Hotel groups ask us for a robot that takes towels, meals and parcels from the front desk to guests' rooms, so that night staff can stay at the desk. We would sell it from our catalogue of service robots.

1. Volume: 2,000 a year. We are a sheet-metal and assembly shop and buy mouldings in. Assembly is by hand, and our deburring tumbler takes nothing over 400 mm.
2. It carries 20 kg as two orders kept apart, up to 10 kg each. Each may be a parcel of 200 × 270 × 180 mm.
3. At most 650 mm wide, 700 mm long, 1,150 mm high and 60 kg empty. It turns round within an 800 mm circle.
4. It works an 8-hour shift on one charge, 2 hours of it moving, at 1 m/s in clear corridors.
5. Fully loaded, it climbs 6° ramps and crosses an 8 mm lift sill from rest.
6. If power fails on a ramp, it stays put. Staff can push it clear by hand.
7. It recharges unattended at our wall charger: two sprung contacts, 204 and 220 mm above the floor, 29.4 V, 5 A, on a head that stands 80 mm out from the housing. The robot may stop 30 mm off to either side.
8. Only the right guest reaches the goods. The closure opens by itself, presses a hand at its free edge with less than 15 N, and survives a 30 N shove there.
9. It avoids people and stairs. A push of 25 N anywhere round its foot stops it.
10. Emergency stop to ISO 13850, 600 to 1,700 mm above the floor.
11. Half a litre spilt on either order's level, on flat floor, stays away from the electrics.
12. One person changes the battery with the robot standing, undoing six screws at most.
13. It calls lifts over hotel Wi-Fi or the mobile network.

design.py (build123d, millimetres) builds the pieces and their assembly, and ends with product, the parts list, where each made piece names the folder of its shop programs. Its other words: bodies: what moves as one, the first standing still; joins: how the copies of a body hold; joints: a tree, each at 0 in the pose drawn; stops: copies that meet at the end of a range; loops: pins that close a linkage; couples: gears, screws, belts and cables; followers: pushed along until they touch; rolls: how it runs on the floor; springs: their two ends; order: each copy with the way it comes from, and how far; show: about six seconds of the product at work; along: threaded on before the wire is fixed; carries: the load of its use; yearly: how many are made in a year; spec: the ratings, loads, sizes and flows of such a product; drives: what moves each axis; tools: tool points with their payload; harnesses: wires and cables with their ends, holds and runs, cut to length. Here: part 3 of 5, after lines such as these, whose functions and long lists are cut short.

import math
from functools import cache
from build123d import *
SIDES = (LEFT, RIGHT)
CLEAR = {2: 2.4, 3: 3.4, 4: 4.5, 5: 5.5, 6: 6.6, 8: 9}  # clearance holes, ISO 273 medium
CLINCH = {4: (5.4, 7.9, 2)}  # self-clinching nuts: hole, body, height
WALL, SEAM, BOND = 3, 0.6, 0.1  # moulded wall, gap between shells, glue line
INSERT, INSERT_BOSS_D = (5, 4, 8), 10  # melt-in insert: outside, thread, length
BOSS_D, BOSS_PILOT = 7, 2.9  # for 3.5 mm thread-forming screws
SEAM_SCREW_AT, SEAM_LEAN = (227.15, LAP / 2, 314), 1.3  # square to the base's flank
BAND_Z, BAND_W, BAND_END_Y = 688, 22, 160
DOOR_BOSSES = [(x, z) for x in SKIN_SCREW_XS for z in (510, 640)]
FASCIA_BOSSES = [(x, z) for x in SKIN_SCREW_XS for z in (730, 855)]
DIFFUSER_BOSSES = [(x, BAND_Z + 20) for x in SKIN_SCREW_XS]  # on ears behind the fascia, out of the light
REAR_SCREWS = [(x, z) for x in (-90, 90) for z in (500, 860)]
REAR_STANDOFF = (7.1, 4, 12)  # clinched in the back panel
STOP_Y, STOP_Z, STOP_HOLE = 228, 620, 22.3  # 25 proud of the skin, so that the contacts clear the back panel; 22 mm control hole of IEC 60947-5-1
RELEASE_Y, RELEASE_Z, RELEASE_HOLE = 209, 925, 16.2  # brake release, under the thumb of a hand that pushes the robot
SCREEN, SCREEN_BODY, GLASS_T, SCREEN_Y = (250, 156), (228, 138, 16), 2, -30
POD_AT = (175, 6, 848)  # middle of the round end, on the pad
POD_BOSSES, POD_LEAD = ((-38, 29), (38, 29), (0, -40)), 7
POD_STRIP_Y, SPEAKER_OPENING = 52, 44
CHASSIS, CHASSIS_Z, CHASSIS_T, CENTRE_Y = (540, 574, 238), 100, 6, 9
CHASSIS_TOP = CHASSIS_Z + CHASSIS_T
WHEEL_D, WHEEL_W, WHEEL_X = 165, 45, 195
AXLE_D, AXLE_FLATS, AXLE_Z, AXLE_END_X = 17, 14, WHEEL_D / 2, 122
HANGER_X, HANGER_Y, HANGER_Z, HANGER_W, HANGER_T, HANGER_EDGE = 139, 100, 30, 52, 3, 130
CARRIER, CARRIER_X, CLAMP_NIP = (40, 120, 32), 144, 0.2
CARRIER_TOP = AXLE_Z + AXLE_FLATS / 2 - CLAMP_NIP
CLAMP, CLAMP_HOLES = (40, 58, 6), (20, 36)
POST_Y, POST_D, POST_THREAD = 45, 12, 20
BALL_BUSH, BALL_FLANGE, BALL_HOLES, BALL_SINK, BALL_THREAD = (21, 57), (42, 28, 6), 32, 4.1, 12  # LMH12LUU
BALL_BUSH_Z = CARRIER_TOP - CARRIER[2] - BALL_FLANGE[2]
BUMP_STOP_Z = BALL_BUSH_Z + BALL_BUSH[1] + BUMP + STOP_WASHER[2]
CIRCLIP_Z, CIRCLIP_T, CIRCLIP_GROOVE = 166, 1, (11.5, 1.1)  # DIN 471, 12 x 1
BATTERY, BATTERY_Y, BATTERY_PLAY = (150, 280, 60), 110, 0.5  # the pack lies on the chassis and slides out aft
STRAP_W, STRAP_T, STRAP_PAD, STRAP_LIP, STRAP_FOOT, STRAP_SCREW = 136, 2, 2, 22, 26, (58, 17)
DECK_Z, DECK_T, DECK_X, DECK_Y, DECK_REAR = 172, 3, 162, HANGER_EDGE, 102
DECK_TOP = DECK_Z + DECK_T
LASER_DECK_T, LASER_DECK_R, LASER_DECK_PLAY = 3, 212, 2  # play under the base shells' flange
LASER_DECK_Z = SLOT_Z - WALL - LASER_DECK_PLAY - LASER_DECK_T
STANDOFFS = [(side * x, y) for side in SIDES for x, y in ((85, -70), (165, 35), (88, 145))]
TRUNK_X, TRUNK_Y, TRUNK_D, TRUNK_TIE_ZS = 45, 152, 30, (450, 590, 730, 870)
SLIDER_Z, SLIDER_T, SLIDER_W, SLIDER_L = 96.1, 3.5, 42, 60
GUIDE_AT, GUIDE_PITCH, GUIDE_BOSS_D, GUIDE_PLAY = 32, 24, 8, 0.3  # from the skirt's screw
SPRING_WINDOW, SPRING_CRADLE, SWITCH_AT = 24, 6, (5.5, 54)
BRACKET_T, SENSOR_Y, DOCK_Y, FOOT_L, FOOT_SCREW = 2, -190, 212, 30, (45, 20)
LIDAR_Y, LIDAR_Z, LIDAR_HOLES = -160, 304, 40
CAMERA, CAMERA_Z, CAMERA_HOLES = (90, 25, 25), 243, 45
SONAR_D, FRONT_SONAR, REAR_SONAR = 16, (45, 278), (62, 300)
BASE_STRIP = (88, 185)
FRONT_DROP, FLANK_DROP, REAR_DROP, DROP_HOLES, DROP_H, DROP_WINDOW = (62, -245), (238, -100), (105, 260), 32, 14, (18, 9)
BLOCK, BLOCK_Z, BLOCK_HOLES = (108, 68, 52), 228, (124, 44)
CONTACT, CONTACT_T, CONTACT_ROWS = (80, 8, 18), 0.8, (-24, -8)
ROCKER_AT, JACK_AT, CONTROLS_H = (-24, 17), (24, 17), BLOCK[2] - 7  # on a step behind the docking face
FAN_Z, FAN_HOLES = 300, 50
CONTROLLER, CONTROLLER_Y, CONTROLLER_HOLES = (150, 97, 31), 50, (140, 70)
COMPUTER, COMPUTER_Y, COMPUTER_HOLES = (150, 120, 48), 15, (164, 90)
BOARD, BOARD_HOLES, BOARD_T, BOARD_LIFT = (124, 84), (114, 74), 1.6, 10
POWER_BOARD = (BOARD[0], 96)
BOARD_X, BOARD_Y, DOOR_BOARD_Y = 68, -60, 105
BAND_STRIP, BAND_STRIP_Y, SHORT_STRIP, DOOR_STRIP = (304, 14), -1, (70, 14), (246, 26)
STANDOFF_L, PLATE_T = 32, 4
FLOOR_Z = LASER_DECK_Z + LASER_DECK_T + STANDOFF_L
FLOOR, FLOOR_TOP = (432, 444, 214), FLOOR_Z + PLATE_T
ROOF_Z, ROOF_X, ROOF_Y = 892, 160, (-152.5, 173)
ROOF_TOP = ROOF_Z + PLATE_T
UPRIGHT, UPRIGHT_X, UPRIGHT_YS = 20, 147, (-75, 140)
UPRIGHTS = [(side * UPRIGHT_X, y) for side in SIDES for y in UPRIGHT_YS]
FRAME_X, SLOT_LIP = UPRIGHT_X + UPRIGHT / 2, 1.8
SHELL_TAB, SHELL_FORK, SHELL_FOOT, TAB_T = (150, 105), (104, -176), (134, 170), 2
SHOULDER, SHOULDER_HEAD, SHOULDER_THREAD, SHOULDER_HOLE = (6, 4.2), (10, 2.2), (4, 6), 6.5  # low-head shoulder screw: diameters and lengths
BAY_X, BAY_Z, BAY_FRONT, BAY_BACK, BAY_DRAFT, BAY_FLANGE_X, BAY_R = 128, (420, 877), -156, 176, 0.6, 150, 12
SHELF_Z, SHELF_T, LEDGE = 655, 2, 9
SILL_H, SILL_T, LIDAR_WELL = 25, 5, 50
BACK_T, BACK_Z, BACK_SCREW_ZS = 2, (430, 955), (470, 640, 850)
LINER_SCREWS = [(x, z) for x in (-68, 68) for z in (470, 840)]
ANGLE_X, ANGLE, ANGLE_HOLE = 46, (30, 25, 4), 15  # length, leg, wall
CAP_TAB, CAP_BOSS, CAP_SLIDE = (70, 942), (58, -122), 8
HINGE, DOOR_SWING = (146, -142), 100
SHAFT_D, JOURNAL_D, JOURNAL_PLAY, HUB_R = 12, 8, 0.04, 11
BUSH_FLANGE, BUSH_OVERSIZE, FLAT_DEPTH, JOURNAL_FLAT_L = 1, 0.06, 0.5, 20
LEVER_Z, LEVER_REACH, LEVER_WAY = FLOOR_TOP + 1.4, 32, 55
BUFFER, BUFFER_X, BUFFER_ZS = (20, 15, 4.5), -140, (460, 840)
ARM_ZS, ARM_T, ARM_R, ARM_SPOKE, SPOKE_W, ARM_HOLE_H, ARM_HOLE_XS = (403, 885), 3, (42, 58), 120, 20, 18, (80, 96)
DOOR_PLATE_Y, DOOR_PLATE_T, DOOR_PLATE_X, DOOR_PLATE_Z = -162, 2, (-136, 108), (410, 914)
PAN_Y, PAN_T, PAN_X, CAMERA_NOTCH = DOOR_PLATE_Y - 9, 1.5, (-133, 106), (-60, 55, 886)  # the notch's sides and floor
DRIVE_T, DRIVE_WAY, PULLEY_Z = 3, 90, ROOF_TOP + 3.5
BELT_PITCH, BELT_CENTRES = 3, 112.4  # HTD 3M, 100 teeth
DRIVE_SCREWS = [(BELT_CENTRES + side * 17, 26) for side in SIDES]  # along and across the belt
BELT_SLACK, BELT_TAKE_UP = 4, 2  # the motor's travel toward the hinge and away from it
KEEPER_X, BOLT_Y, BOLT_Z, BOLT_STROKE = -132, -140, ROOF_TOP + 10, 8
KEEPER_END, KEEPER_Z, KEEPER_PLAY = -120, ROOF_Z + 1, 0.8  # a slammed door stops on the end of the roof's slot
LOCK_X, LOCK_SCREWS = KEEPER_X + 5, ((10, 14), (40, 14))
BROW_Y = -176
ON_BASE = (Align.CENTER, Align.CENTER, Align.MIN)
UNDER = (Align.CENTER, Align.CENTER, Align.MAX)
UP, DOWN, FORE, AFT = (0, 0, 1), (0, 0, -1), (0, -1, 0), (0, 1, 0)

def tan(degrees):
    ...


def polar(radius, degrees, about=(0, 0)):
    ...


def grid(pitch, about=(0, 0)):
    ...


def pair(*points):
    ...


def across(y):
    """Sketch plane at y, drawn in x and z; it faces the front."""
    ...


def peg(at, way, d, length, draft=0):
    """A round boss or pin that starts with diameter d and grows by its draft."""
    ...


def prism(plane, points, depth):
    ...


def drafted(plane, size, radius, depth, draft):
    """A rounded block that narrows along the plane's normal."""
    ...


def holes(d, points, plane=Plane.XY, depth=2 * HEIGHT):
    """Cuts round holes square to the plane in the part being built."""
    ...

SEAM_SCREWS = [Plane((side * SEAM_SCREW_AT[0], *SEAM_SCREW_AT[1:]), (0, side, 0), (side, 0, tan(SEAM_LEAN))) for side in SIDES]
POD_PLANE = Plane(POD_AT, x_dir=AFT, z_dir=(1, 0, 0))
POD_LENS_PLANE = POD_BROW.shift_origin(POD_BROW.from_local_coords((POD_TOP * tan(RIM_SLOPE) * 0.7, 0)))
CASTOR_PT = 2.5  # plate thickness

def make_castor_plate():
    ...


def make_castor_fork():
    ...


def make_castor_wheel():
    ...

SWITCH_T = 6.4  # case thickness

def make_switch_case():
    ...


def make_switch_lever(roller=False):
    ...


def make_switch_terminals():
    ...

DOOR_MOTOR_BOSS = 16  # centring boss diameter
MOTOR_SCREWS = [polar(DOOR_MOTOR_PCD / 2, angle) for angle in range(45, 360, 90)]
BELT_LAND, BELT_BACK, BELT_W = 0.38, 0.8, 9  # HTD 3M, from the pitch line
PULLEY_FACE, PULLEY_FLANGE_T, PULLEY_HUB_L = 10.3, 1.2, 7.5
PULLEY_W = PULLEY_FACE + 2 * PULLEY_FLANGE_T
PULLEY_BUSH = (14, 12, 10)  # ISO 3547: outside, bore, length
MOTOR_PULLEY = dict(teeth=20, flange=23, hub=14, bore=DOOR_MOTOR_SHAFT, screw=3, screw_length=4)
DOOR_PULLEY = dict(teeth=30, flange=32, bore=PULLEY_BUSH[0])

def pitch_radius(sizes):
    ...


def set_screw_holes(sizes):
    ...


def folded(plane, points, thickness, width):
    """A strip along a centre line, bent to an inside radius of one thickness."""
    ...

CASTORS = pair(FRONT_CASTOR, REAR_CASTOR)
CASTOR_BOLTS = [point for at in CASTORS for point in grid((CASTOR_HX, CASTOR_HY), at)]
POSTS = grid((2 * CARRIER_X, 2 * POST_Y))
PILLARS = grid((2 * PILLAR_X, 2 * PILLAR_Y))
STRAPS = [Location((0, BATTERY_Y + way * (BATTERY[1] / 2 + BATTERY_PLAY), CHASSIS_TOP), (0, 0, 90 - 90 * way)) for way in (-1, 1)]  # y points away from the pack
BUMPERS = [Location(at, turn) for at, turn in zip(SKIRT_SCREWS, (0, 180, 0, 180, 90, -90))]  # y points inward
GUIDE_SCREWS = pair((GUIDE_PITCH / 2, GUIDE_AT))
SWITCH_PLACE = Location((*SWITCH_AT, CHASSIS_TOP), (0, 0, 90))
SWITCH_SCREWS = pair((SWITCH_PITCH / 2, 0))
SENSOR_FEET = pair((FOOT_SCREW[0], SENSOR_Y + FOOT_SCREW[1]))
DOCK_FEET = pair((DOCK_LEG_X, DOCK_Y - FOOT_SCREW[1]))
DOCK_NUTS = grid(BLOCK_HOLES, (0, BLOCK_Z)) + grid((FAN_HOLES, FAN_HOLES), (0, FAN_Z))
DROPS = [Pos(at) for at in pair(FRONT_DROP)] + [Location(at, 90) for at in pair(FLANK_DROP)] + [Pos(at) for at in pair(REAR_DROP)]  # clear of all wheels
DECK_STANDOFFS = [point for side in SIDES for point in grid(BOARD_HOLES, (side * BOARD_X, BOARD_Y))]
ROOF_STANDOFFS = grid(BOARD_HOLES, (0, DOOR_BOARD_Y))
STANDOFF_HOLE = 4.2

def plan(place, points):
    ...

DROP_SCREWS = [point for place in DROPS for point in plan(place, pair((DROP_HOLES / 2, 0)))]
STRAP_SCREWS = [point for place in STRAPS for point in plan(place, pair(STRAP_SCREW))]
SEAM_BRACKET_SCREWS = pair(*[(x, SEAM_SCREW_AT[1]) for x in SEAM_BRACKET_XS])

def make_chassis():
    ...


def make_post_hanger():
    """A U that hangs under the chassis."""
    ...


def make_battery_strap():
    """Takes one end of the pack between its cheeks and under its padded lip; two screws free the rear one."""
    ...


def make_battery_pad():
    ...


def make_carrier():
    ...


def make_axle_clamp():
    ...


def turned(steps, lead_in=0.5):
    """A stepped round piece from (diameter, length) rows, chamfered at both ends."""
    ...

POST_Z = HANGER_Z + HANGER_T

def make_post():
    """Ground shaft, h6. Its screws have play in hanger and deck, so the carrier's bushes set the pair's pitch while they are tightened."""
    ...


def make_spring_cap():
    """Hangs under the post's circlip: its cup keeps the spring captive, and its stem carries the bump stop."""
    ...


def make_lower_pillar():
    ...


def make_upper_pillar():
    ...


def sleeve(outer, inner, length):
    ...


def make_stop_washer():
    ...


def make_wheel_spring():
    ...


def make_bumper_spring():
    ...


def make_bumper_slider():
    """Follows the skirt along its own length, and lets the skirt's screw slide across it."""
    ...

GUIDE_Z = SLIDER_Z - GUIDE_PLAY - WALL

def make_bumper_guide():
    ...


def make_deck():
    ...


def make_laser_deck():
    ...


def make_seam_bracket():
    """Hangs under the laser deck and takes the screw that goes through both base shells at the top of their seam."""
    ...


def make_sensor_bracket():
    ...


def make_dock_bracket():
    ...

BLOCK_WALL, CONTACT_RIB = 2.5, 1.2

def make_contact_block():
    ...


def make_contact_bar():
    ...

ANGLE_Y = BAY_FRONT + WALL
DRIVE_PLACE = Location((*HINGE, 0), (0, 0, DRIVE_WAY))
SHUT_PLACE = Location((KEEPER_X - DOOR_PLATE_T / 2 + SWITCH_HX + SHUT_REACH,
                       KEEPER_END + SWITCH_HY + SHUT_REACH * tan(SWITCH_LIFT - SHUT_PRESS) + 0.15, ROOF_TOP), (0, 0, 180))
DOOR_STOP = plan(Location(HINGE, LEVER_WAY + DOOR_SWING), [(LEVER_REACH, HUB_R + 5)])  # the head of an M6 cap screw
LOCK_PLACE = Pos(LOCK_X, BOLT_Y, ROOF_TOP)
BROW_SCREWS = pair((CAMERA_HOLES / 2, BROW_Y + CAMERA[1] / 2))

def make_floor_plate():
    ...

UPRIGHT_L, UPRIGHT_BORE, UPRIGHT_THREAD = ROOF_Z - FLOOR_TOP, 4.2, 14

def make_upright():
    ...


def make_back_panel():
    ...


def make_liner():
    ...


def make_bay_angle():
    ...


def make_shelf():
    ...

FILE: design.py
SPILL_TRAY, SPILL_WALL = (226, 306, 14), 2


def spill_body(inset):
    return drafted(Plane.XY.offset(inset), [size - 2 * inset for size in SPILL_TRAY[:2]], 14 - inset, SPILL_TRAY[2], -15)


def make_spill_tray():
    """One lies on each level; what is carried stands in it, and it holds 0.8 litres."""
    with BuildPart() as tray:
        add(spill_body(0))
        add(spill_body(SPILL_WALL), mode=Mode.SUBTRACT)
    return tray.part


def make_door_buffer():
    with BuildPart() as buffer:
        with BuildSketch():
            RectangleRounded(*BUFFER[:2], 2)
        extrude(amount=BUFFER[2])  # squeezed by 0.5, half of the bolt's play: the bolt catches before the pad is touched
    return buffer.part


# ======== Door mechanism ========
ARM_SCREWS = [(x, z + ARM_HOLE_H) for z in ARM_ZS for x in ARM_HOLE_XS]
SKIN_SCREWS = DOOR_BOSSES + FASCIA_BOSSES + DIFFUSER_BOSSES
SHAFT_Z = FLOOR_Z - 0.5
SHAFT_STEPS = ((JOURNAL_D - JOURNAL_PLAY, 5.5), (SHAFT_D, UPRIGHT_L - 2.5), (JOURNAL_D - JOURNAL_PLAY, 28))
SHAFT_L = sum(length for _, length in SHAFT_STEPS)
SLIP_HUB = dict(hub=25, bore=JOURNAL_D, screw=4, screw_length=8)
SLIP_HUB_L, STEM_CHAMFER = 32, 0.7
STEM_D = PULLEY_BUSH[1] - 0.02  # f7 for the wrapped bush, which slides on over the thread's crests
STEM_THREAD, STEM_FLATS = (12, 1, 8), (10, 10.5)  # M12 x 1 and its length; across the flats and their length
LINING = (24, 12.4, 1)  # outside, bore, thickness
PRESSURE_D, PRESSURE_T, PRESSURE_PLAY = 27, 2, 0.25
DISC_SPRING, DISC_FREE_H, DISC_SQUEEZE = (25, 12.2, 0.7), 1.6, 0.4  # DIN 2093 C: outside, bore, thickness
SLIP_NUT = (18, 6)  # ISO 4035: across the flats, height
SLIP_PULLEY_Z = PULLEY_HUB_L + LINING[2]  # heights from the hub's foot
LINING_ZS = (PULLEY_HUB_L, SLIP_PULLEY_Z + PULLEY_W)
PRESSURE_Z = LINING_ZS[1] + LINING[2]
DISC_SPRING_Z = PRESSURE_Z + PRESSURE_T
SLIP_NUT_Z = DISC_SPRING_Z + DISC_FREE_H - DISC_SQUEEZE


def camera_notch():
    """Lets the leaf swing past the brow camera and its window."""
    left, right, floor = CAMERA_NOTCH
    with BuildPart() as notch:
        with BuildSketch(across(BAY_FRONT)), Locations((left, floor)):
            RectangleRounded(right - left, 60, 3, align=Align.MIN)
        extrude(amount=30)
    return notch.part


def make_door_plate():
    (free, hinged), (low, high), y = DOOR_PLATE_X, DOOR_PLATE_Z, DOOR_PLATE_Y + DOOR_PLATE_T / 2
    keeper = high - KEEPER_Z
    with BuildPart() as plate:
        with BuildSketch(across(DOOR_PLATE_Y)):
            with Locations(((free + hinged) / 2, (low + high) / 2)):
                RectangleRounded(hinged - free, high - low, 3)
            with Locations((free, high)):  # relief beside the keeper
                RectangleRounded(22, 2 * keeper + 6, 1, mode=Mode.SUBTRACT)
        extrude(amount=-DOOR_PLATE_T)
        add(camera_notch(), mode=Mode.SUBTRACT)
        add(folded(Plane.XY.offset(high - keeper / 2), [(free + 20, y), (KEEPER_X, y), (KEEPER_X, KEEPER_END)], DOOR_PLATE_T, keeper))
        holes(8, [(BOLT_Y, BOLT_Z)], Plane.YZ)
        holes(CLEAR[3], ARM_SCREWS, Plane.XZ)
        holes(3.8, SKIN_SCREWS, Plane.XZ)
    return plate.part


def make_door_pan():
    """Welded to the plate along its four walls, it makes the leaf a closed box that doesn't twist."""
    (free, hinged), (low, high), y, half, relief = PAN_X, DOOR_PLATE_Z, PAN_Y + PAN_T / 2, PAN_T / 2, 5 * PAN_T

    def trough(a, b):
        return [(a + half, DOOR_PLATE_Y), (a + half, y), (b - half, y), (b - half, DOOR_PLATE_Y)]
    with BuildPart() as pan:
        add(folded(Plane.XY.offset((low + high) / 2), trough(free, hinged), PAN_T, high - low - relief))
        add(folded(Plane.YZ.offset((free + hinged) / 2), [point[::-1] for point in trough(low, high)], PAN_T, hinged - free - relief))
        add(camera_notch(), mode=Mode.SUBTRACT)
        holes(BOSS_D + 2, SKIN_SCREWS, Plane.XZ)
        holes(7, ARM_SCREWS, Plane.XZ)  # way for the screws and their driver
    return pan.part

def make_door_arm():
    """Drawn about the hinge: a spoke, a swan neck that passes round the shell's corner, and a tab for the leaf."""
    inner, outer = ARM_R
    tab_x, tab_y = sum(ARM_HOLE_XS) / 2 - HINGE[0], DOOR_PLATE_Y + DOOR_PLATE_T + ARM_T / 2 - HINGE[1]
    with BuildPart() as arm:
        with BuildSketch():
            Circle(HUB_R)
            with Locations(polar((inner + outer) / 4, ARM_SPOKE)):
                SlotCenterToCenter((inner + outer) / 2, SPOKE_W, rotation=ARM_SPOKE)
            with BuildLine(mode=Mode.PRIVATE) as neck:
                CenterArc((0, 0), (inner + outer) / 2, ARM_SPOKE, 180 - ARM_SPOKE)
            SlotArc(neck.wire(), outer - inner)
        extrude(amount=ARM_T)
        add(folded(Plane.YZ.offset(tab_x - 1), [(2, ARM_T / 2), (tab_y, ARM_T / 2), (tab_y, ARM_HOLE_H + 7)], ARM_T, 32))
        holes(SHAFT_D + 0.2, [(0, 0)])
        holes(3, [(x - HINGE[0], ARM_HOLE_H) for x in ARM_HOLE_XS], Plane.XZ)
    return arm.part


def make_stop_lever():
    with BuildPart() as lever:
        with BuildSketch() as face:
            Polygon((0, HUB_R), polar(HUB_R, -70), (LEVER_REACH + 6, HUB_R - 8), (LEVER_REACH + 6, HUB_R), align=None)
            fillet(face.vertices().group_by(Axis.X)[-1], 2)
            Circle(HUB_R)
        extrude(amount=ARM_T)
        holes(SHAFT_D + 0.2, [(0, 0)])
    return lever.part


def make_door_shaft():
    with BuildPart() as shaft:
        add(turned(SHAFT_STEPS))
        with Locations((JOURNAL_D - FLAT_DEPTH, 0, SHAFT_L)):  # flat for the slip hub's set screw
            Box(JOURNAL_D, JOURNAL_D, JOURNAL_FLAT_L, align=UNDER, mode=Mode.SUBTRACT)
    return shaft.part


def make_slip_hub():
    """The door pulley turns on its stem between two dry linings, which a disc spring presses against its collar."""
    flats, length = STEM_FLATS
    with BuildPart() as hub:
        Cylinder(SLIP_HUB["hub"] / 2, PULLEY_HUB_L, align=ON_BASE)
        Cylinder(STEM_D / 2, SLIP_HUB_L, align=ON_BASE)
        chamfer(hub.edges().group_by(Axis.Z)[-1], STEM_CHAMFER)
        holes(SLIP_HUB["bore"], [(0, 0)])  # H7 for the door shaft
        chamfer(hub.edges().group_by(Axis.Z)[0], 0.5)
        with Locations(*[(side * flats, 0, SLIP_HUB_L) for side in SIDES]):
            Box(flats, STEM_D, length, align=UNDER, mode=Mode.SUBTRACT)
        set_screw_holes(SLIP_HUB)
    return hub.part


def make_slip_lining():
    return sleeve(*LINING)


def make_pressure_plate():
    """Slides on the stem's flats, so that a slipping pulley can't turn the spring and the nut."""
    with BuildPart() as plate:
        Cylinder(PRESSURE_D / 2, PRESSURE_T, align=ON_BASE)
        with BuildSketch():
            Circle((STEM_D + PRESSURE_PLAY) / 2)
            Rectangle(STEM_FLATS[0] + PRESSURE_PLAY, PRESSURE_D, mode=Mode.INTERSECT)
        extrude(amount=PRESSURE_T, mode=Mode.SUBTRACT)
    return plate.part


def make_disc_spring():  # drawn squeezed
    (outer, bore, t), height = DISC_SPRING, DISC_FREE_H - DISC_SQUEEZE
    return revolved((outer / 2, 0), (outer / 2, t), (bore / 2, height), (bore / 2, height - t))


def make_slip_nut():
    """Set on the bench, after ten turns of running in, until the pulley slips at 1.8 to 2.2 N m; then fixed with wicking thread lock."""
    flats, height = SLIP_NUT
    with BuildPart() as nut:
        add(panel_nut(STEM_THREAD[0], flats, height))
        add(revolved((0, 0), (flats / 2, 0), ((flats + height * tan(60)) / 2, height / 2), (flats / 2, height), (0, height)), mode=Mode.INTERSECT)
    return nut.part


def make_drive_plate():
    """Carries the motor and slides on the roof: in to take the belt over the flanges, out to tension it."""
    with BuildPart() as plate:
        with BuildSketch():
            with Locations((BELT_CENTRES, 10)):
                RectangleRounded(56, 48, 5)
            with Locations(*DRIVE_SCREWS), Locations(((BELT_SLACK - BELT_TAKE_UP) / 2, 0)):
                SlotCenterToCenter(BELT_SLACK + BELT_TAKE_UP, CLEAR[4], mode=Mode.SUBTRACT)
        extrude(amount=DRIVE_T)
        holes(DOOR_MOTOR_BOSS, [(BELT_CENTRES, 0)])  # H7 for the motor's boss
        holes(CLEAR[3], plan(Pos(BELT_CENTRES, 0), MOTOR_SCREWS))
    return plate.part


# ======== Circuit boards ========
BAND_STRIP_HOLES = [(y - BAND_STRIP_Y, 0) for y in UPRIGHT_YS]


def bare_board(size, d=0, points=()):
    with BuildPart() as board:
        Box(*size, BOARD_T, align=ON_BASE)
        if points:
            holes(d, points)
    return board.part


def make_power_board():
    return bare_board(POWER_BOARD, 3.2, grid(BOARD_HOLES))


def make_motion_board():
    return bare_board(BOARD, 3.2, grid(BOARD_HOLES))


def make_door_board():
    return bare_board(BOARD, 3.2, grid(BOARD_HOLES))


def make_band_strip():
    return bare_board(BAND_STRIP, 4.3, BAND_STRIP_HOLES)


def make_short_strip():
    return bare_board(SHORT_STRIP)


def make_door_strip():
    return bare_board(DOOR_STRIP)


# ======== Bought units ========
def revolved(*profile):
    with BuildPart() as piece:
        with BuildSketch(Plane.XZ):
            Polygon(*profile, align=None)
        revolve(axis=Axis.Z)
    return piece.part


def sockets(*ports):
    """Cuts the mouths of a unit's sockets: middle, way out, width and height."""
    for at, out, size in ports:
        with Locations(Plane(at, x_dir=(1, 0, 0), z_dir=out)):
            Box(*size, 3, align=UNDER, mode=Mode.SUBTRACT)


# Hub motor, z outward from the middle of the tread
RIM_R, MAGNET_R, STATOR_R, STATOR_W, STATOR_TEETH, MAGNETS, COVER_SCREWS = 70, (59, 62), 58.4, 22, 27, 30, 6
MAGNET_W, FLUX_RING_R = 24, 66
FLUX_RING = ((MAGNET_R[1], MAGNET_W / 2), (FLUX_RING_R, MAGNET_W / 2), (FLUX_RING_R, -MAGNET_W / 2), (MAGNET_R[1], -MAGNET_W / 2))
INNER_BEARING, OUTER_BEARING = (17, 40, 12), (15, 35, 11)  # 6203-2RS, 6202-2RS
INNER_BEARING_Z, OUTER_BEARING_Z = -WHEEL_W / 2 + 1.5, 8.5


def make_hub_axle():
    end, play = AXLE_END_X - WHEEL_X, 0.02
    collar = INNER_BEARING_Z + INNER_BEARING[2] + 0.1, OUTER_BEARING_Z - 0.1
    with BuildPart() as axle:
        add(revolved((5, end), (AXLE_D / 2 - play, end), (AXLE_D / 2 - play, collar[0]), (10.5, collar[0]), (10.5, collar[1]),
                     (OUTER_BEARING[0] / 2 - play, collar[1]), (OUTER_BEARING[0] / 2 - play, 18.5), (0, 18.5), (0, -5), (5, -5)))
        with Locations(*[(0, side * (AXLE_FLATS / 2 + 2), end) for side in SIDES]):
            Box(AXLE_D, 4, CARRIER[0] + 2, align=ON_BASE, mode=Mode.SUBTRACT)
    return axle.part


def make_hub_stator():
    with BuildPart() as stator:
        with BuildSketch():
            Circle(40)
            with PolarLocations(48, STATOR_TEETH):
                Rectangle(18, 4.5)
            with PolarLocations(STATOR_R - 1.4, STATOR_TEETH):
                Rectangle(2.2, 11)
            Circle(34, mode=Mode.SUBTRACT)
        extrude(amount=STATOR_W / 2, both=True)
        Cylinder(35, 4)
        holes(21, [(0, 0)])
    return stator.part


def make_hub_winding():
    with BuildPart() as coil:
        Box(14, 8.6, STATOR_W + 7)
        Box(14, 4.5, STATOR_W, mode=Mode.SUBTRACT)
    with BuildPart() as winding:
        with PolarLocations(48, STATOR_TEETH):
            add(coil.part)
        add(revolved((40, -14), (42, -14), (42, -12), (40, -12)))  # the phases' connecting wires
    return winding.part


def make_hub_encoder():
    return revolved((23, -3.6), (33, -3.6), (33, -2), (23, -2))


def make_hub_brake():
    """Magnet body and armature, drawn lifted; without current its springs press the armature on the lining."""
    return revolved((23.5, 2), (33.8, 2), (33.8, 15), (56, 15), (56, 16.7), (23.5, 16.7))


def make_hub_lining():
    return revolved((36, 17), (56, 17), (56, WHEEL_W / 2 - 4), (36, WHEEL_W / 2 - 4))


def make_hub_rotor():
    side, seat = WHEEL_W / 2, OUTER_BEARING[1] / 2
    return revolved((MAGNET_R[1], 4 - side), (RIM_R, 4 - side), (RIM_R, side - 1), (30, side - 1), (28, side), (0, side), (0, side - 3), (seat, side - 3),
                    (seat, OUTER_BEARING_Z), (seat + 4, OUTER_BEARING_Z), (seat + 5, side - 4), (MAGNET_R[1], side - 4), *FLUX_RING)


def make_hub_flux_ring():
    """The steel ring, cast into the rotor, that closes the flux behind the magnets"""
    return revolved(*FLUX_RING)


def make_hub_magnets():
    with BuildPart() as magnets:
        add(revolved((MAGNET_R[0], -MAGNET_W / 2), (MAGNET_R[1], -MAGNET_W / 2), (MAGNET_R[1], MAGNET_W / 2), (MAGNET_R[0], MAGNET_W / 2)))
        with PolarLocations(MAGNET_R[0], MAGNETS):
            Box(5, 1, MAGNET_W, mode=Mode.SUBTRACT)
    return magnets.part


def make_hub_cover():
    side, seat, top = -WHEEL_W / 2, INNER_BEARING[1] / 2, INNER_BEARING_Z + INNER_BEARING[2]
    with BuildPart() as cover:
        add(revolved((seat - 3, side), (RIM_R, side), (RIM_R, side + 4), (seat + 5, side + 4), (seat + 4, top), (seat, top), (seat, INNER_BEARING_Z), (seat - 3, INNER_BEARING_Z)))
        with Locations((0, 0, side)), PolarLocations(RIM_R - 4.5, COVER_SCREWS):
            Cylinder(3.5, 2, align=UNDER)
    return cover.part


def make_hub_tyre():
    with BuildPart() as tyre:
        Cylinder(WHEEL_D / 2, WHEEL_W)
        fillet(tyre.edges().filter_by(GeomType.CIRCLE), 9)
        holes(2 * RIM_R, [(0, 0)])
    return tyre.part


def sealed_bearing(bore, outer, width):
    a, b, c, d = bore / 2, bore / 2 + 3.5, outer / 2 - 3, outer / 2
    return revolved((a, 0), (b, 0), (b, 0.5), (c, 0.5), (c, 0), (d, 0), (d, width), (c, width), (c, width - 0.5), (b, width - 0.5), (b, width), (a, width))


def flanged_bush(bore, length, flange):
    low, outer = BUSH_FLANGE - length, (bore + BUSH_OVERSIZE) / 2 + 1
    return revolved((bore / 2, low), (outer - 0.4, low), (outer, low + 0.5), (outer, 0), (flange / 2, 0), (flange / 2, BUSH_FLANGE), (bore / 2, BUSH_FLANGE))


def make_ball_bush():
    (outer, length), (across_flange, flats, flange) = BALL_BUSH, BALL_FLANGE
    with BuildPart() as bush:
        with BuildSketch():
            Circle(across_flange / 2)
            Rectangle(across_flange, flats, mode=Mode.INTERSECT)
        extrude(amount=flange)
        Cylinder(outer / 2 - 0.01, length, align=ON_BASE)
        chamfer(bush.edges().group_by(Axis.Z)[-1], 0.5)
        holes(POST_D + 0.04, [(0, 0)])  # the balls are left out
        holes(CLEAR[4], pair((BALL_HOLES / 2, 0)))
        holes(7.5, pair((BALL_HOLES / 2, 0)), depth=2 * BALL_SINK)
    return bush.part


CIRCLIP_LUG, CIRCLIP_LUG_W, CIRCLIP_BACK, CIRCLIP_HOLE, CIRCLIP_GAP = 3.3, 3.4, 1.8, 1.7, 3.3


def make_circlip():  # DIN 471, 12 x 1
    inner, eye = CIRCLIP_GROOVE[0] / 2, (CIRCLIP_GAP + CIRCLIP_LUG_W) / 2
    with BuildPart() as clip:
        with BuildSketch() as face:
            with Locations((0, 0.2 * CIRCLIP_BACK)):
                Circle(inner + 0.8 * CIRCLIP_BACK)  # off centre: the ring thins toward its lugs
            with Locations(*pair((eye, -0.6 * inner))):
                Rectangle(CIRCLIP_LUG_W, inner + CIRCLIP_LUG, align=(Align.CENTER, Align.MAX))
            Circle(inner + CIRCLIP_LUG, mode=Mode.INTERSECT)
            Circle(inner, mode=Mode.SUBTRACT)
            Rectangle(CIRCLIP_GAP, inner + 2 * CIRCLIP_LUG, align=(Align.CENTER, Align.MAX), mode=Mode.SUBTRACT)
            fillet(face.vertices(), 0.15 * CIRCLIP_BACK)
        extrude(amount=CIRCLIP_T)
        holes(CIRCLIP_HOLE, pair((eye, -math.sqrt((inner + CIRCLIP_LUG - CIRCLIP_HOLE) ** 2 - eye ** 2))))
    return clip.part


def grommet(panel):
    bore, neck = TRUNK_D / 2 - 3, TRUNK_D / 2
    return revolved((bore, -2), (neck, -2), (neck + 2, 0), (neck, 0), (neck, panel), (neck + 3, panel), (neck + 3, panel + 2), (bore, panel + 2))


def make_scanner_cap():  # closes the floor over the scanner's head
    neck = LIDAR_WELL / 2
    return revolved((neck - 1.5, -2), (neck, -2), (neck + 1.5, 0), (neck, 0), (neck, PLATE_T), (neck + 3, PLATE_T), (neck + 3, PLATE_T + 1.5),
                    (neck - 0.5, PLATE_T + 6), (0, PLATE_T + 6), (0, PLATE_T + 4.5), (neck - 1.5, PLATE_T + 4.5))


TIE_MOUNT, TIE_MOUNT_H = 19, 4.6


def make_tie_mount():
    with BuildPart() as mount:
        with BuildSketch():
            RectangleRounded(TIE_MOUNT, TIE_MOUNT, 2)
        extrude(amount=1.4)
        Box(6, 10, TIE_MOUNT_H, align=ON_BASE)
        with Locations((0, 0, 1.4)):
            Box(6, 5, 2, align=ON_BASE, mode=Mode.SUBTRACT)
    return mount.part


BATTERY_PORTS = {name: ((0, y, BATTERY[2]), UP, size) for name, y, size in (("power", 30, (16, 9)), ("gauge", 50, (10.5, 5)))}


def make_battery():
    with BuildPart() as pack:
        Box(*BATTERY, align=ON_BASE)
        fillet(pack.edges(), 5)
        sockets(*BATTERY_PORTS.values())
    return pack.part


CONTROLLER_PORTS = {"supply": ((-40, -36, CONTROLLER[2]), UP, (16, 9)), "bus": ((40, -36, CONTROLLER[2]), UP, (10.5, 6)),
                    "stop": ((-8, -36, CONTROLLER[2]), UP, (8, 6)),
                    **{f"phases {side}": ((side * 57, -6, CONTROLLER[2]), UP, (9, 20)) for side in SIDES},
                    **{f"sensors {side}": ((side * 57, 20, CONTROLLER[2]), UP, (5, 16.5)) for side in SIDES}}


def make_wheel_controller():
    with BuildPart() as case:
        Box(*CONTROLLER[:2], 3, align=ON_BASE)
        Box(CONTROLLER[0] - 18, *CONTROLLER[1:], align=ON_BASE)
        with Locations((0, 10, CONTROLLER[2])), GridLocations(8, 0, 12, 1):
            Box(4, 56, 10, mode=Mode.SUBTRACT)
        holes(CLEAR[3], grid(CONTROLLER_HOLES))
        sockets(*CONTROLLER_PORTS.values())
    return case.part


COMPUTER_PORTS = {name: ((x, way[1] * COMPUTER[1] / 2, z), way, size) for name, x, z, way, size in (
    ("supply", -55, -28, FORE, (9, 9)), ("laser", 30, -20, FORE, (14, 14)), ("camera", -20, -28, FORE, (13, 6)),
    ("bus", 60, -28, FORE, (10.5, 6)), ("panel", TRUNK_X, -34, AFT, (14, 14)))}


def make_computer():
    with BuildPart() as case:
        Box(*COMPUTER, align=UNDER)
        Box(COMPUTER_HOLES[0] + 12, COMPUTER[1] - 14, 5, align=UNDER)
        with Locations((0, 0, -COMPUTER[2])), GridLocations(9, 0, 15, 1):
            Box(5, COMPUTER[1], 10, mode=Mode.SUBTRACT)
        holes(4, grid(COMPUTER_HOLES))
        sockets(*COMPUTER_PORTS.values())
    return case.part


def make_laser_scanner():
    with BuildPart() as scanner:
        with BuildSketch():
            RectangleRounded(50, 50, 4)
        extrude(amount=35)
        add(revolved((0, 35), (23, 35), (21, 60), (22, 60), (22, 68), (20, 70), (0, 70)))
        holes(3, grid((LIDAR_HOLES, LIDAR_HOLES)), depth=12)
    return scanner.part


CAMERA_PORT = ((0, CAMERA[1] / 2, 0), AFT, (9, 4))


def make_depth_camera():
    with BuildPart() as camera:
        with BuildSketch(Plane.XZ):
            RectangleRounded(CAMERA[0], CAMERA[2], 10)
        extrude(amount=CAMERA[1] / 2, both=True)
        holes(9, [(-20, 0), (0, 0), (20, 0)], across(-CAMERA[1] / 2), 2)
        holes(3, pair((CAMERA_HOLES / 2, 0)), across(CAMERA[1] / 2), 10)
        holes(3, pair((CAMERA_HOLES / 2, 0)), Plane.XY.offset(-CAMERA[2] / 2), 10)
        sockets(CAMERA_PORT)
    return camera.part


SONAR_BACK = 8


def make_sonar():
    return revolved((0, -SONAR_BACK), (SONAR_D / 2, -SONAR_BACK), (SONAR_D / 2, 0), (10, 0), (10, 2), (SONAR_D / 2, 2), (SONAR_D / 2, 26), (7, 27), (0, 27))


def make_drop_sensor():
    with BuildPart() as sensor:
        with BuildSketch():
            SlotCenterToCenter(DROP_HOLES, 8)
        extrude(amount=2)
        Box(24, 13, DROP_H, align=ON_BASE)
        holes(3.2, pair((DROP_HOLES / 2, 0)))
        holes(5, pair((4.5, 0)), depth=2)
    return sensor.part


def make_fan():
    with BuildPart() as fan:
        with BuildSketch():
            RectangleRounded(60, 60, 4)
            Circle(28.5, mode=Mode.SUBTRACT)
            Circle(14.5)
        extrude(amount=15)
        with PolarLocations(21.5, 3):
            Box(16, 3, 2.4, align=ON_BASE)
        with Locations((0, 0, 9)), PolarLocations(20, 7):
            Box(14, 13, 1, rotation=(40, 0, 0))
        holes(4.3, grid((FAN_HOLES, FAN_HOLES)))
    return fan.part


def make_power_switch():
    with BuildPart() as switch:
        add(revolved((0, -14), (9.9, -14), (9.9, 0), (11.5, 0), (11, 2), (8.3, 2), (7.5, 4), (0, 4)))
        add(prism(Plane.XZ.offset(-1.5), [(-9.7, -8), (9.7, -8), (10.5, -BLOCK_WALL), (-10.5, -BLOCK_WALL)], 3))  # spring catches
        with Locations(*[(side * 8.5, 0, -5) for side in SIDES]):
            Box(1, 12, 9, mode=Mode.SUBTRACT)
        with Locations((0, 0, -18)), GridLocations(0, 7, 1, 2):
            Box(4.8, 0.8, 8)
    return switch.part


def make_charge_socket():  # GX16
    return revolved((0, -14), (6, -14), (6, -9), (8, -9), (8, 0), (9.5, 0), (9.5, 1.5), (8, 1.5), (8, 5), (6.3, 5), (6.3, -4), (0, -4))


def panel_nut(bore, flats, height):
    with BuildPart() as nut:
        with BuildSketch():
            RegularPolygon(flats / 2, 6, major_radius=False)
            Circle(bore / 2, mode=Mode.SUBTRACT)
        extrude(amount=height)
    return nut.part


PANEL_PORTS = {name: ((x, SCREEN_BODY[1] / 2, z), AFT, size) for name, x, z, size in (
    ("supply", -30, -24, (8, 6)), ("audio", -10, -24, (6.5, 5)), ("network", TRUNK_X, -24, (14, 14)),
    *[(f"aerial {side}", side * 70, -24, (8.5, 8.5)) for side in SIDES])}
PANEL_PORTS["camera"] = ((40, SCREEN_BODY[1] / 2 - 70, -24), FORE, (13, 6))


def make_touch_panel():
    with BuildPart() as panel:
        with BuildSketch():
            RectangleRounded(*SCREEN, 6)
        extrude(amount=-GLASS_T)
        Box(*SCREEN_BODY[:2], SCREEN_BODY[2] - 6, align=UNDER)
        with Locations((0, SCREEN_BODY[1] / 2 - 35, 0)):  # processor case
            Box(160, 70, 33, align=UNDER)
        sockets(*PANEL_PORTS.values())
    return panel.part


def make_antenna():
    with BuildPart() as antenna:
        Box(14, 50, 30, align=ON_BASE)
        fillet(antenna.edges().group_by(Axis.Z)[-1], 4)
    return antenna.part


LOCK = (50, 20, 20)


def make_lock_case():
    with BuildPart() as case:
        Box(*LOCK, align=(Align.MIN, Align.CENTER, Align.MIN))
        Box(LOCK[0], 18, 2, align=Align.MIN)
        add(peg((0, 0, LOCK[2] / 2), (1, 0, 0), 6.2, 20), mode=Mode.SUBTRACT)
        add(peg((14, 0, LOCK[2] / 2), (1, 0, 0), 10.2, 16 + BOLT_STROKE), mode=Mode.SUBTRACT)
        holes(CLEAR[3], LOCK_SCREWS)
    return case.part


def make_lock_bolt():
    return revolved((0, -10), (2.4, -10), (3, -9.4), (3, 14), (5, 14), (5, 30), (0, 30))


def make_door_belt():  # drawn to the land between its teeth
    large, small = pitch_radius(DOOR_PULLEY), pitch_radius(MOTOR_PULLEY)
    turn = math.degrees(math.acos((large - small) / BELT_CENTRES))
    with BuildPart() as belt:
        for grow, mode in ((BELT_BACK, Mode.ADD), (-BELT_LAND, Mode.SUBTRACT)):
            a, d = [polar(large + grow, side * turn) for side in SIDES]
            b, c = [polar(small + grow, side * turn, (BELT_CENTRES, 0)) for side in SIDES]
            with BuildSketch():
                with BuildLine():
                    Line(a, b)
                    ThreePointArc(b, (BELT_CENTRES + small + grow, 0), c)
                    Line(c, d)
                    ThreePointArc(d, (-large - grow, 0), a)
                make_face()
            extrude(amount=BELT_W / 2, both=True, mode=mode)
    return belt.part


def make_slot_nut():  # z = 0 bears behind the slot's lips
    with BuildPart() as nut:
        half = [(2.95, 0.9), (2.95, 0), (5, 0), (5, -1.4), (2.8, -3.6)]
        add(prism(Plane.XZ.offset(-6), half + [(-x, z) for x, z in half[::-1]], 17))
        with Locations((0, -8.5, -3.2)):
            Sphere(1.5)  # the sprung ball presses on the slot's floor, so the nut stays where it is set
        holes(4, [(0, 0)])
    return nut.part


def clinch_nut(d):
    shank, body, height = CLINCH[d]
    return revolved((d / 2, -0.9), (shank / 2, -0.9), (shank / 2, 0), (body / 2, 0), (body / 2, height), (d / 2, height))


@cache
def make_insert():  # drawn to the root of its knurl, which melts into the boss
    outer, inner, length = INSERT
    return revolved((inner / 2, -length), (outer / 2, -length), (outer / 2, 0), (inner / 2, 0))


def lock_nut(d):  # ISO 7040
    flats, hexagon, height = {6: (10, 5.2, 7), 8: (13, 6.8, 9.2)}[d]
    with BuildPart() as nut:
        add(panel_nut(d, flats, hexagon))
        add(revolved((d / 2, hexagon), (0.47 * flats, hexagon), (0.4 * flats, height), (d / 2, height)))
    return nut.part


@cache
def make_shoulder_screw(shoulder=SHOULDER):  # z = 0 is the shoulder's foot
    with BuildPart() as piece:
        with Locations((0, 0, -SHOULDER_THREAD[1])):
            add(turned((SHOULDER_THREAD, shoulder, SHOULDER_HEAD), 0.4))
        rims = piece.edges().filter_by(GeomType.CIRCLE).group_by(SortBy.RADIUS)[-1]
        chamfer(rims.sort_by(Axis.Z)[0], 0.5)  # leads the fork or the keyhole in under the head
        with BuildSketch(Plane.XY.offset(shoulder[1] + SHOULDER_HEAD[1])):
            RegularPolygon(1.25, 6, major_radius=False)
        extrude(amount=-2, mode=Mode.SUBTRACT)
    return piece.part


BUTTON_HEADS = {3: (5.7, 1.65, 2), 4: (7.6, 2.2, 2.5), 5: (9.5, 2.75, 3), 6: (10.5, 3.3, 4), 8: (14, 4.4, 5)}  # ISO 7380: across, high, key
CAP_HEADS = {2: (3.8, 2, 1.5), 4: (7, 4, 3), 6: (10, 6, 5)}  # ISO 4762
PAN_HEADS = {3.5: (6.6, 2.9, 2.5)}


@cache
def screw(name):
    standard, size = name.split()
    d, length = (float(number) for number in size.lstrip("M").split("x"))
    across_head, high, key = {"ISO7380": BUTTON_HEADS, "ISO4762": CAP_HEADS, "TAPPING": PAN_HEADS}[standard][d]
    rim, crown = {"ISO7380": (0.25, 0.45), "ISO4762": (0.9, 0.9), "TAPPING": (0.55, 0.65)}[standard]
    point = (0.1 * d, 0.8 * d) if standard == "TAPPING" else (0.4 * d, 0.1 * d)
    with BuildPart() as piece:
        add(revolved((0, -length), (point[0], -length), (d / 2, point[1] - length), (d / 2, 0), (across_head / 2, 0),
                     (across_head / 2, rim * high), (crown * across_head / 2 + 0.2, high), (0, high)))
        with BuildSketch(Plane.XY.offset(high)):
            RegularPolygon(key / 2, 6, major_radius=False)
        extrude(amount=-0.6 * high, mode=Mode.SUBTRACT)
    return piece.part


# ======== Places ========
def facing(at, way):
    return Plane(at, z_dir=way).location


def level(points, z, way=UP):
    return [facing((x, y, z), way) for x, y in points]


def on_wall(points, y, way):
    return [facing((x, y, z), way) for x, z in points]


def sideways(side, x, y, z):
    """z outward to that side, y up."""
    return Plane((side * x, y, z), x_dir=(0, side, 0), z_dir=(side, 0, 0)).location


def pod_lens_place(side):
    plane = Plane(POD_PLANE.location * POD_LENS_PLANE.offset(GLASS_T / 2).location)
    at, along, out = [Vector(side * v.X, v.Y, v.Z) for v in (plane.origin, plane.x_dir, plane.z_dir)]
    return Plane(at, x_dir=along, z_dir=out * side).location


WHEELS = [sideways(side, WHEEL_X, 0, AXLE_Z) for side in SIDES]
CARRIERS = [Pos(side * CARRIER_X, 0, CARRIER_TOP) for side in SIDES]
CASTOR_PLACES = [Pos(x, y, CHASSIS_Z) for x, y in CASTORS]
PODS = [sideways(side, *POD_AT) for side in SIDES]
SPEAKERS = [pod * Pos(0, 0, -WALL) for pod in PODS]
BAND_STRIPS = [Plane((side * (FRAME_X + WALL), BAND_STRIP_Y, BAND_Z), x_dir=AFT, z_dir=(side, 0, 0)).location for side in SIDES]
SHORT_STRIPS = [Plane((x, SENSOR_Y - BRACKET_T, z), x_dir=UP, z_dir=FORE).location for x, z in pair(BASE_STRIP)] + [pod * Pos(0, POD_STRIP_Y) for pod in PODS]
SONARS = on_wall(pair(FRONT_SONAR), SENSOR_Y - BRACKET_T, FORE) + on_wall(pair(REAR_SONAR), DOCK_Y, AFT)
CAMERAS = [Pos(0, SENSOR_Y - BRACKET_T - CAMERA[1] / 2, CAMERA_Z), Pos(0, BROW_Y + CAMERA[1] / 2, ROOF_TOP + CAMERA[2] / 2)]
BLOCK_PLACE = Plane((0, DOCK_Y, BLOCK_Z), x_dir=(-1, 0, 0), z_dir=AFT).location
STOP_PLACE = Plane((0, STOP_Y, STOP_Z), x_dir=UP, z_dir=AFT).location
RELEASE_PLACE = Plane((0, RELEASE_Y, RELEASE_Z), x_dir=(1, 0, 0), z_dir=AFT).location
BATTERY_PLACE, CONTROLLER_PLACE, COMPUTER_PLACE = Pos(0, BATTERY_Y, CHASSIS_TOP), Pos(0, CONTROLLER_Y, DECK_TOP), Pos(0, COMPUTER_Y, LASER_DECK_Z)
MOTOR_PLACE = Pos(*polar(BELT_CENTRES, DRIVE_WAY, HINGE), ROOF_TOP)
BELT_Z = PULLEY_Z + PULLEY_HUB_L + PULLEY_FLANGE_T + PULLEY_FACE / 2
MOTOR_PULLEY_PLACE = Pos(*polar(BELT_CENTRES, DRIVE_WAY, HINGE), PULLEY_Z)
SLIP_HUB_PLACE = Pos(*HINGE, BELT_Z - PULLEY_W / 2 - SLIP_PULLEY_Z)
BAY_MIDDLE = (BAY_FRONT + BAY_BACK) / 2
SPILL_TRAYS = [Location((0, BAY_MIDDLE, BAY_Z[0] + (BAY_MIDDLE - BAY_FRONT) * tan(BAY_DRAFT)), (BAY_DRAFT, 0, 0)), Pos(0, BAY_MIDDLE, SHELF_Z + SHELF_T)]
BACK_SLOTS = [sideways(-side, -UPRIGHT_X, UPRIGHT_YS[1], z) for side in SIDES for z in BACK_SCREW_ZS]
BAND_SLOTS = [sideways(side, UPRIGHT_X, y, BAND_Z) for side in SIDES for y in UPRIGHT_YS]
TIE_MOUNTS = [Plane((x, BAY_BACK + BACK_T, z), (-1, 0, 0), AFT).location for x, z in pair(*[(TRUNK_X, z) for z in TRUNK_TIE_ZS])]  # y along the bundle
TIE_MOUNTS += [Plane((side * 48, SENSOR_Y, 160), (0, 0, side), AFT).location for side in SIDES] + [Plane((62, DOCK_Y - BRACKET_T, 228), (1, 0, 0), FORE).location]
TIE_MOUNTS += [CONTROLLER_PLACE * Pos(16, -36, CONTROLLER[2])]
TIE_MOUNT_HOSTS = ["Back panel-1"] * 2 * len(TRUNK_TIE_ZS) + ["Sensor bracket-1"] * 2 + ["Dock bracket-1", "Wheel controller-1"]
SHEET_NUTS = [("Dock bracket-1", place) for place in on_wall(DOCK_NUTS, DOCK_Y - BRACKET_T, FORE)]
SHEET_NUTS += [("Back panel-1", place) for place in on_wall(LINER_SCREWS, BAY_BACK + BACK_T, AFT) + on_wall(pair(CAP_TAB), BAY_BACK, FORE)]

SCREWS = {  # machine screws that have no lock nut carry a nylon locking patch
    "Castor bolt": ("ISO7380 M8x20", level(CASTOR_BOLTS, CHASSIS_Z - CASTOR_PT, DOWN)),
    "Guide screw": ("ISO7380 M4x12", [at for place in BUMPERS for at in level(plan(place, GUIDE_SCREWS), GUIDE_Z, DOWN)]),
    "Switch screw": ("ISO4762 M2x10", [place * SWITCH_PLACE * Pos(x, y, SWITCH_T) for place in BUMPERS for x, y in SWITCH_SCREWS]),
    "Clamp screw": ("ISO4762 M6x20", [place * Pos(x, y, CLAMP_NIP + CLAMP[2]) for place in CARRIERS for x, y in grid(CLAMP_HOLES)]),
    "Bush screw": ("ISO4762 M4x12", level([(x + side * BALL_HOLES / 2, y) for x, y in POSTS for side in SIDES], BALL_BUSH_Z + BALL_SINK, DOWN)),
    "Post foot screw": ("ISO7380 M6x20", level(POSTS, HANGER_Z, DOWN)),
    "Post head screw": ("ISO7380 M6x16", level(POSTS, DECK_TOP)),
    "Strap screw": ("ISO7380 M4x8", level(STRAP_SCREWS, CHASSIS_TOP + STRAP_T)),
    "Pillar foot screw": ("ISO7380 M6x20", level(PILLARS, CHASSIS_Z - HANGER_T, DOWN)),
    "Pillar head screw": ("ISO7380 M6x16", level(PILLARS, LASER_DECK_Z + LASER_DECK_T)),
    "Controller screw": ("ISO7380 M3x8", level(grid(CONTROLLER_HOLES, (0, CONTROLLER_Y)), DECK_TOP + 3)),
    "Base board screw": ("ISO7380 M3x6", level(DECK_STANDOFFS, DECK_Z + BOARD_LIFT + BOARD_T)),
    "Drop sensor screw": ("ISO7380 M3x6", level(DROP_SCREWS, CHASSIS_TOP + 2)),
    "Bracket screw": ("ISO7380 M4x6", level(SENSOR_FEET + DOCK_FEET, CHASSIS_TOP + BRACKET_T)),
    "Laser screw": ("ISO7380 M3x6", level(grid((LIDAR_HOLES, LIDAR_HOLES), (0, LIDAR_Y)), LIDAR_Z - BRACKET_T, DOWN)),
    "Base camera screw": ("ISO7380 M3x6", on_wall(pair((CAMERA_HOLES / 2, CAMERA_Z)), SENSOR_Y, AFT)),
    "Block screw": ("ISO7380 M4x8", [BLOCK_PLACE * Pos(x, y, WALL) for x, y in grid(BLOCK_HOLES)]),
    "Fan screw": ("ISO7380 M4x20", on_wall(grid((FAN_HOLES, FAN_HOLES), (0, FAN_Z)), DOCK_Y + 15, AFT)),
    "Computer screw": ("ISO7380 M4x8", level(grid(COMPUTER_HOLES, (0, COMPUTER_Y)), LASER_DECK_Z + LASER_DECK_T)),
    "Standoff foot screw": ("ISO7380 M6x16", level(STANDOFFS, LASER_DECK_Z, DOWN)),
    "Standoff head screw": ("ISO7380 M6x16", level(STANDOFFS, FLOOR_TOP)),
    "Upright foot screw": ("ISO7380 M5x16", level(UPRIGHTS, FLOOR_Z, DOWN)),
    "Upright head screw": ("ISO7380 M5x16", level(UPRIGHTS, ROOF_TOP)),
    "Angle screw": ("ISO7380 M4x10", level(pair((ANGLE_X, ANGLE_Y + ANGLE_HOLE)), FLOOR_TOP + ANGLE[2])),
    "Back panel screw": ("ISO7380 M4x8", [slot * Pos(0, 0, UPRIGHT / 2 + BACK_T) for slot in BACK_SLOTS]),
    "Liner screw": ("ISO7380 M4x8", on_wall(LINER_SCREWS, BAY_BACK - WALL, FORE) + on_wall(pair((ANGLE_X, FLOOR_TOP + ANGLE_HOLE)), BAY_FRONT, FORE)),

    "Arm screw": ("ISO7380 M3x5", on_wall(ARM_SCREWS, DOOR_PLATE_Y, FORE)),
    "Door stop screw": ("ISO4762 M6x14", level(DOOR_STOP, FLOOR_TOP)),
    "Skin screw": ("TAPPING 3.5x13", on_wall(SKIN_SCREWS, DOOR_PLATE_Y + DOOR_PLATE_T, AFT)),
    "Brow camera screw": ("ISO7380 M3x8", level(BROW_SCREWS, ROOF_Z, DOWN)),
    "Door switch screw": ("ISO4762 M2x10", [SHUT_PLACE * Pos(x, y, SWITCH_T) for x, y in SWITCH_SCREWS]),
    "Drive plate screw": ("ISO7380 M4x8", level(plan(DRIVE_PLACE, DRIVE_SCREWS), ROOF_TOP + DRIVE_T)),
    "Motor screw": ("ISO7380 M3x6", level(plan(MOTOR_PLACE, MOTOR_SCREWS), ROOF_TOP + DRIVE_T)),
    "Lock screw": ("ISO7380 M3x6", level(plan(LOCK_PLACE, LOCK_SCREWS), ROOF_TOP + 2)),
    "Door board screw": ("ISO7380 M3x6", level(ROOF_STANDOFFS, ROOF_Z + BOARD_LIFT + BOARD_T)),
    "Seam bracket screw": ("ISO7380 M4x8", level(SEAM_BRACKET_SCREWS, LASER_DECK_Z + LASER_DECK_T)),
    "Base shell screw": ("ISO7380 M4x10", [plane.location for plane in SEAM_SCREWS]),
    "Pod screw": ("TAPPING 3.5x19", [pod * facing((*at, -WALL), DOWN) for pod in PODS for at in POD_BOSSES]),
    "Band screw": ("ISO7380 M4x10", [slot * Pos(0, 0, UPRIGHT / 2 + WALL + BOARD_T) for slot in BAND_SLOTS]),
    "Shell foot screw": ("ISO7380 M4x8", level(pair(SHELL_FOOT), FLOOR_TOP + TAB_T)),
    "Cap screw": ("ISO7380 M4x8", on_wall(pair(CAP_TAB), BAY_BACK + BACK_T + 2.5, AFT)),
    "Rear shell screw": ("ISO7380 M4x10", on_wall(REAR_SCREWS, BAY_BACK + REAR_STANDOFF[2] + 2.5, AFT)),
}


def screws(name):
    size, places = SCREWS[name]
    return [place * screw(size) for place in places]


def at_each(places, piece, shift=Pos(0, 0, 0)):
    return [place * shift * piece for place in places]


if __name__ == "__main__":
    assembly = Compound(children=[
        Pos(0, 0, CHASSIS_Z) * make_chassis(),  # Chassis-1
        *at_each([Location((side * HANGER_X, 0, 0), (0, 0, 90 - 90 * side)) for side in SIDES], make_post_hanger()),  # Post hanger
        *at_each([place for _, place in SHEET_NUTS], clinch_nut(4)),  # Sheet nut
        *at_each(level(CASTOR_BOLTS, CHASSIS_TOP), lock_nut(8)),  # Castor nut
        *at_each(CASTOR_PLACES, make_castor_plate()),  # Castor plate
        *at_each(CASTOR_PLACES, make_castor_fork(), Rot(0, 0, -90)),  # Castor fork
        *at_each(CASTOR_PLACES, make_castor_wheel(), Rot(0, 0, -90)),  # Castor wheel
        *at_each(CARRIERS, make_carrier()),  # Carrier
        *at_each([Pos(x, y, BALL_BUSH_Z) for x, y in POSTS], make_ball_bush()),  # Carrier bush
        *at_each(CARRIERS, make_axle_clamp(), Pos(0, 0, CLAMP_NIP)),  # Axle clamp
        *at_each(WHEELS, make_hub_axle()),  # Hub axle
        *at_each(WHEELS, make_hub_stator()),  # Hub stator
        *at_each(WHEELS, make_hub_winding()),  # Hub winding
        *at_each(WHEELS, make_hub_encoder()),  # Hub encoder
        *at_each(WHEELS, make_hub_brake()),  # Hub brake
        *at_each(WHEELS, make_hub_lining()),  # Hub lining
        *at_each(WHEELS, make_hub_rotor()),  # Hub rotor
        *at_each(WHEELS, make_hub_flux_ring()),  # Hub flux ring
        *at_each(WHEELS, make_hub_magnets()),  # Hub magnets
        *at_each(WHEELS, make_hub_cover()),  # Hub cover
        *at_each(WHEELS, make_hub_tyre()),  # Hub tyre
        *at_each(WHEELS, sealed_bearing(*INNER_BEARING), Pos(0, 0, INNER_BEARING_Z)),  # Hub inner bearing
        *at_each(WHEELS, sealed_bearing(*OUTER_BEARING), Pos(0, 0, OUTER_BEARING_Z)),  # Hub outer bearing
        *at_each(level(POSTS, POST_Z), make_post()),  # Post
        *at_each(level(POSTS, CIRCLIP_Z), make_circlip()),  # Post circlip
        *at_each(level(POSTS, CIRCLIP_Z, DOWN), make_spring_cap()),  # Spring cap
        *at_each(level(POSTS, POST_Z) + level(POSTS, BUMP_STOP_Z, DOWN), make_stop_washer()),  # Stop washer
        *at_each(level(POSTS, CARRIER_TOP), make_wheel_spring()),  # Wheel spring
        BATTERY_PLACE * make_battery(),  # Battery-1
        *at_each(STRAPS, make_battery_pad(), Pos(0, -STRAP_LIP / 2 - 3, BATTERY[2] + STRAP_PAD)),  # Battery pad
        *at_each(STRAPS, make_battery_strap()),  # Battery strap
        *at_each(BUMPERS, make_bumper_slider(), Pos(0, 0, SLIDER_Z)),  # Bumper slider
        *at_each(BUMPERS, make_bumper_guide(), Pos(0, GUIDE_AT, GUIDE_Z)),  # Bumper guide
        *at_each(BUMPERS, make_bumper_spring(), facing((0, GUIDE_AT - SPRING_WINDOW / 2, SLIDER_Z + SLIDER_T / 2), AFT)),  # Bumper spring
        *at_each(BUMPERS, make_switch_case(), SWITCH_PLACE),  # Bumper switch
        *at_each(BUMPERS, make_switch_terminals(), SWITCH_PLACE),  # Switch terminals
        *at_each(BUMPERS, make_switch_lever(roller=True), SWITCH_PLACE),  # Switch lever
        *at_each(level(PILLARS, CHASSIS_TOP), make_lower_pillar()),  # Lower pillar
        *at_each(level(PILLARS, DECK_Z + DECK_T / 2 + 15), peg((0, 0, 0), DOWN, 6, 30)),  # Pillar stud
        *at_each(level(PILLARS, DECK_TOP), make_upper_pillar()),  # Upper pillar
        Pos(0, 0, DECK_Z) * make_deck(),  # Deck-1
        *at_each(level(DECK_STANDOFFS, DECK_Z) + level(ROOF_STANDOFFS, ROOF_Z), sleeve(STANDOFF_HOLE, 3, BOARD_LIFT)),  # Board standoff
        Pos(-BOARD_X, BOARD_Y, DECK_Z + BOARD_LIFT) * make_power_board(),  # Power board-1
        Pos(BOARD_X, BOARD_Y, DECK_Z + BOARD_LIFT) * make_motion_board(),  # Motion board-1
        CONTROLLER_PLACE * make_wheel_controller(),  # Wheel controller-1
        Location() * make_sensor_bracket(),  # Sensor bracket-1
        Pos(0, LIDAR_Y, LIDAR_Z) * make_laser_scanner(),  # Laser scanner-1
        *at_each(CAMERAS, make_depth_camera()),  # Depth camera
        *at_each(SONARS, make_sonar()),  # Sonar
        *at_each(SONARS, panel_nut(SONAR_D, 19, -4), Pos(0, 0, -BRACKET_T)),  # Sonar nut
        *at_each(DROPS, make_drop_sensor(), Pos(0, 0, CHASSIS_TOP)),  # Drop sensor
        *at_each(SHORT_STRIPS, make_short_strip()),  # Short strip
        Location() * make_dock_bracket(),  # Dock bracket-1
        BLOCK_PLACE * make_contact_block(),  # Contact block-1
        *at_each([BLOCK_PLACE * Pos(0, y, BLOCK[2] + CONTACT_RIB) for y in CONTACT_ROWS], make_contact_bar()),  # Contact bar
        BLOCK_PLACE * Pos(*ROCKER_AT, CONTROLS_H) * make_power_switch(),  # Power switch-1
        BLOCK_PLACE * Pos(*JACK_AT, CONTROLS_H) * make_charge_socket(),  # Charge socket-1
        BLOCK_PLACE * Pos(*JACK_AT, CONTROLS_H - BLOCK_WALL) * panel_nut(16, 19, -3),  # Socket nut-1
        BLOCK_PLACE * Pos(0, FAN_Z - BLOCK_Z) * make_fan(),  # Fan-1
        Pos(0, 0, LASER_DECK_Z) * make_laser_deck(),  # Laser deck-1
        COMPUTER_PLACE * make_computer(),  # Computer-1
        *at_each([Location((0, SEAM_SCREW_AT[1]), 90 - 90 * side) for side in SIDES], make_seam_bracket()),  # Seam bracket
        *at_each(level(pair((TRUNK_X, TRUNK_Y)), LASER_DECK_Z), grommet(LASER_DECK_T)),  # Deck grommet
        *at_each(level(STANDOFFS, FLOOR_Z - STANDOFF_L), panel_nut(6, 10, STANDOFF_L)),  # Slot standoff
        Pos(0, 0, FLOOR_Z) * make_floor_plate(),  # Floor plate-1
        *at_each(level(pair((TRUNK_X, TRUNK_Y)), FLOOR_Z), grommet(PLATE_T)),  # Floor grommet
        Pos(0, LIDAR_Y, FLOOR_Z) * make_scanner_cap(),  # Scanner cap-1
        *at_each([Pos(x, y, FLOOR_TOP) for x, y in UPRIGHTS], make_upright()),  # Upright
        *at_each(BACK_SLOTS + BAND_SLOTS, make_slot_nut(), Pos(0, 0, UPRIGHT / 2 - SLOT_LIP)),  # Slot nut
        Location() * make_back_panel(),  # Back panel-1
        *at_each(on_wall(REAR_SCREWS, BAY_BACK, AFT), sleeve(*REAR_STANDOFF)),  # Shell standoff
        *at_each(TIE_MOUNTS, make_tie_mount()),  # Tie mount
        *at_each([Pos(x, y, FLOOR_TOP) for x, y in pair((ANGLE_X, ANGLE_Y))], make_bay_angle()),  # Bay angle
        Location() * make_liner(),  # Liner-1
        Pos(0, 0, SHELF_Z) * make_shelf(),  # Shelf-1
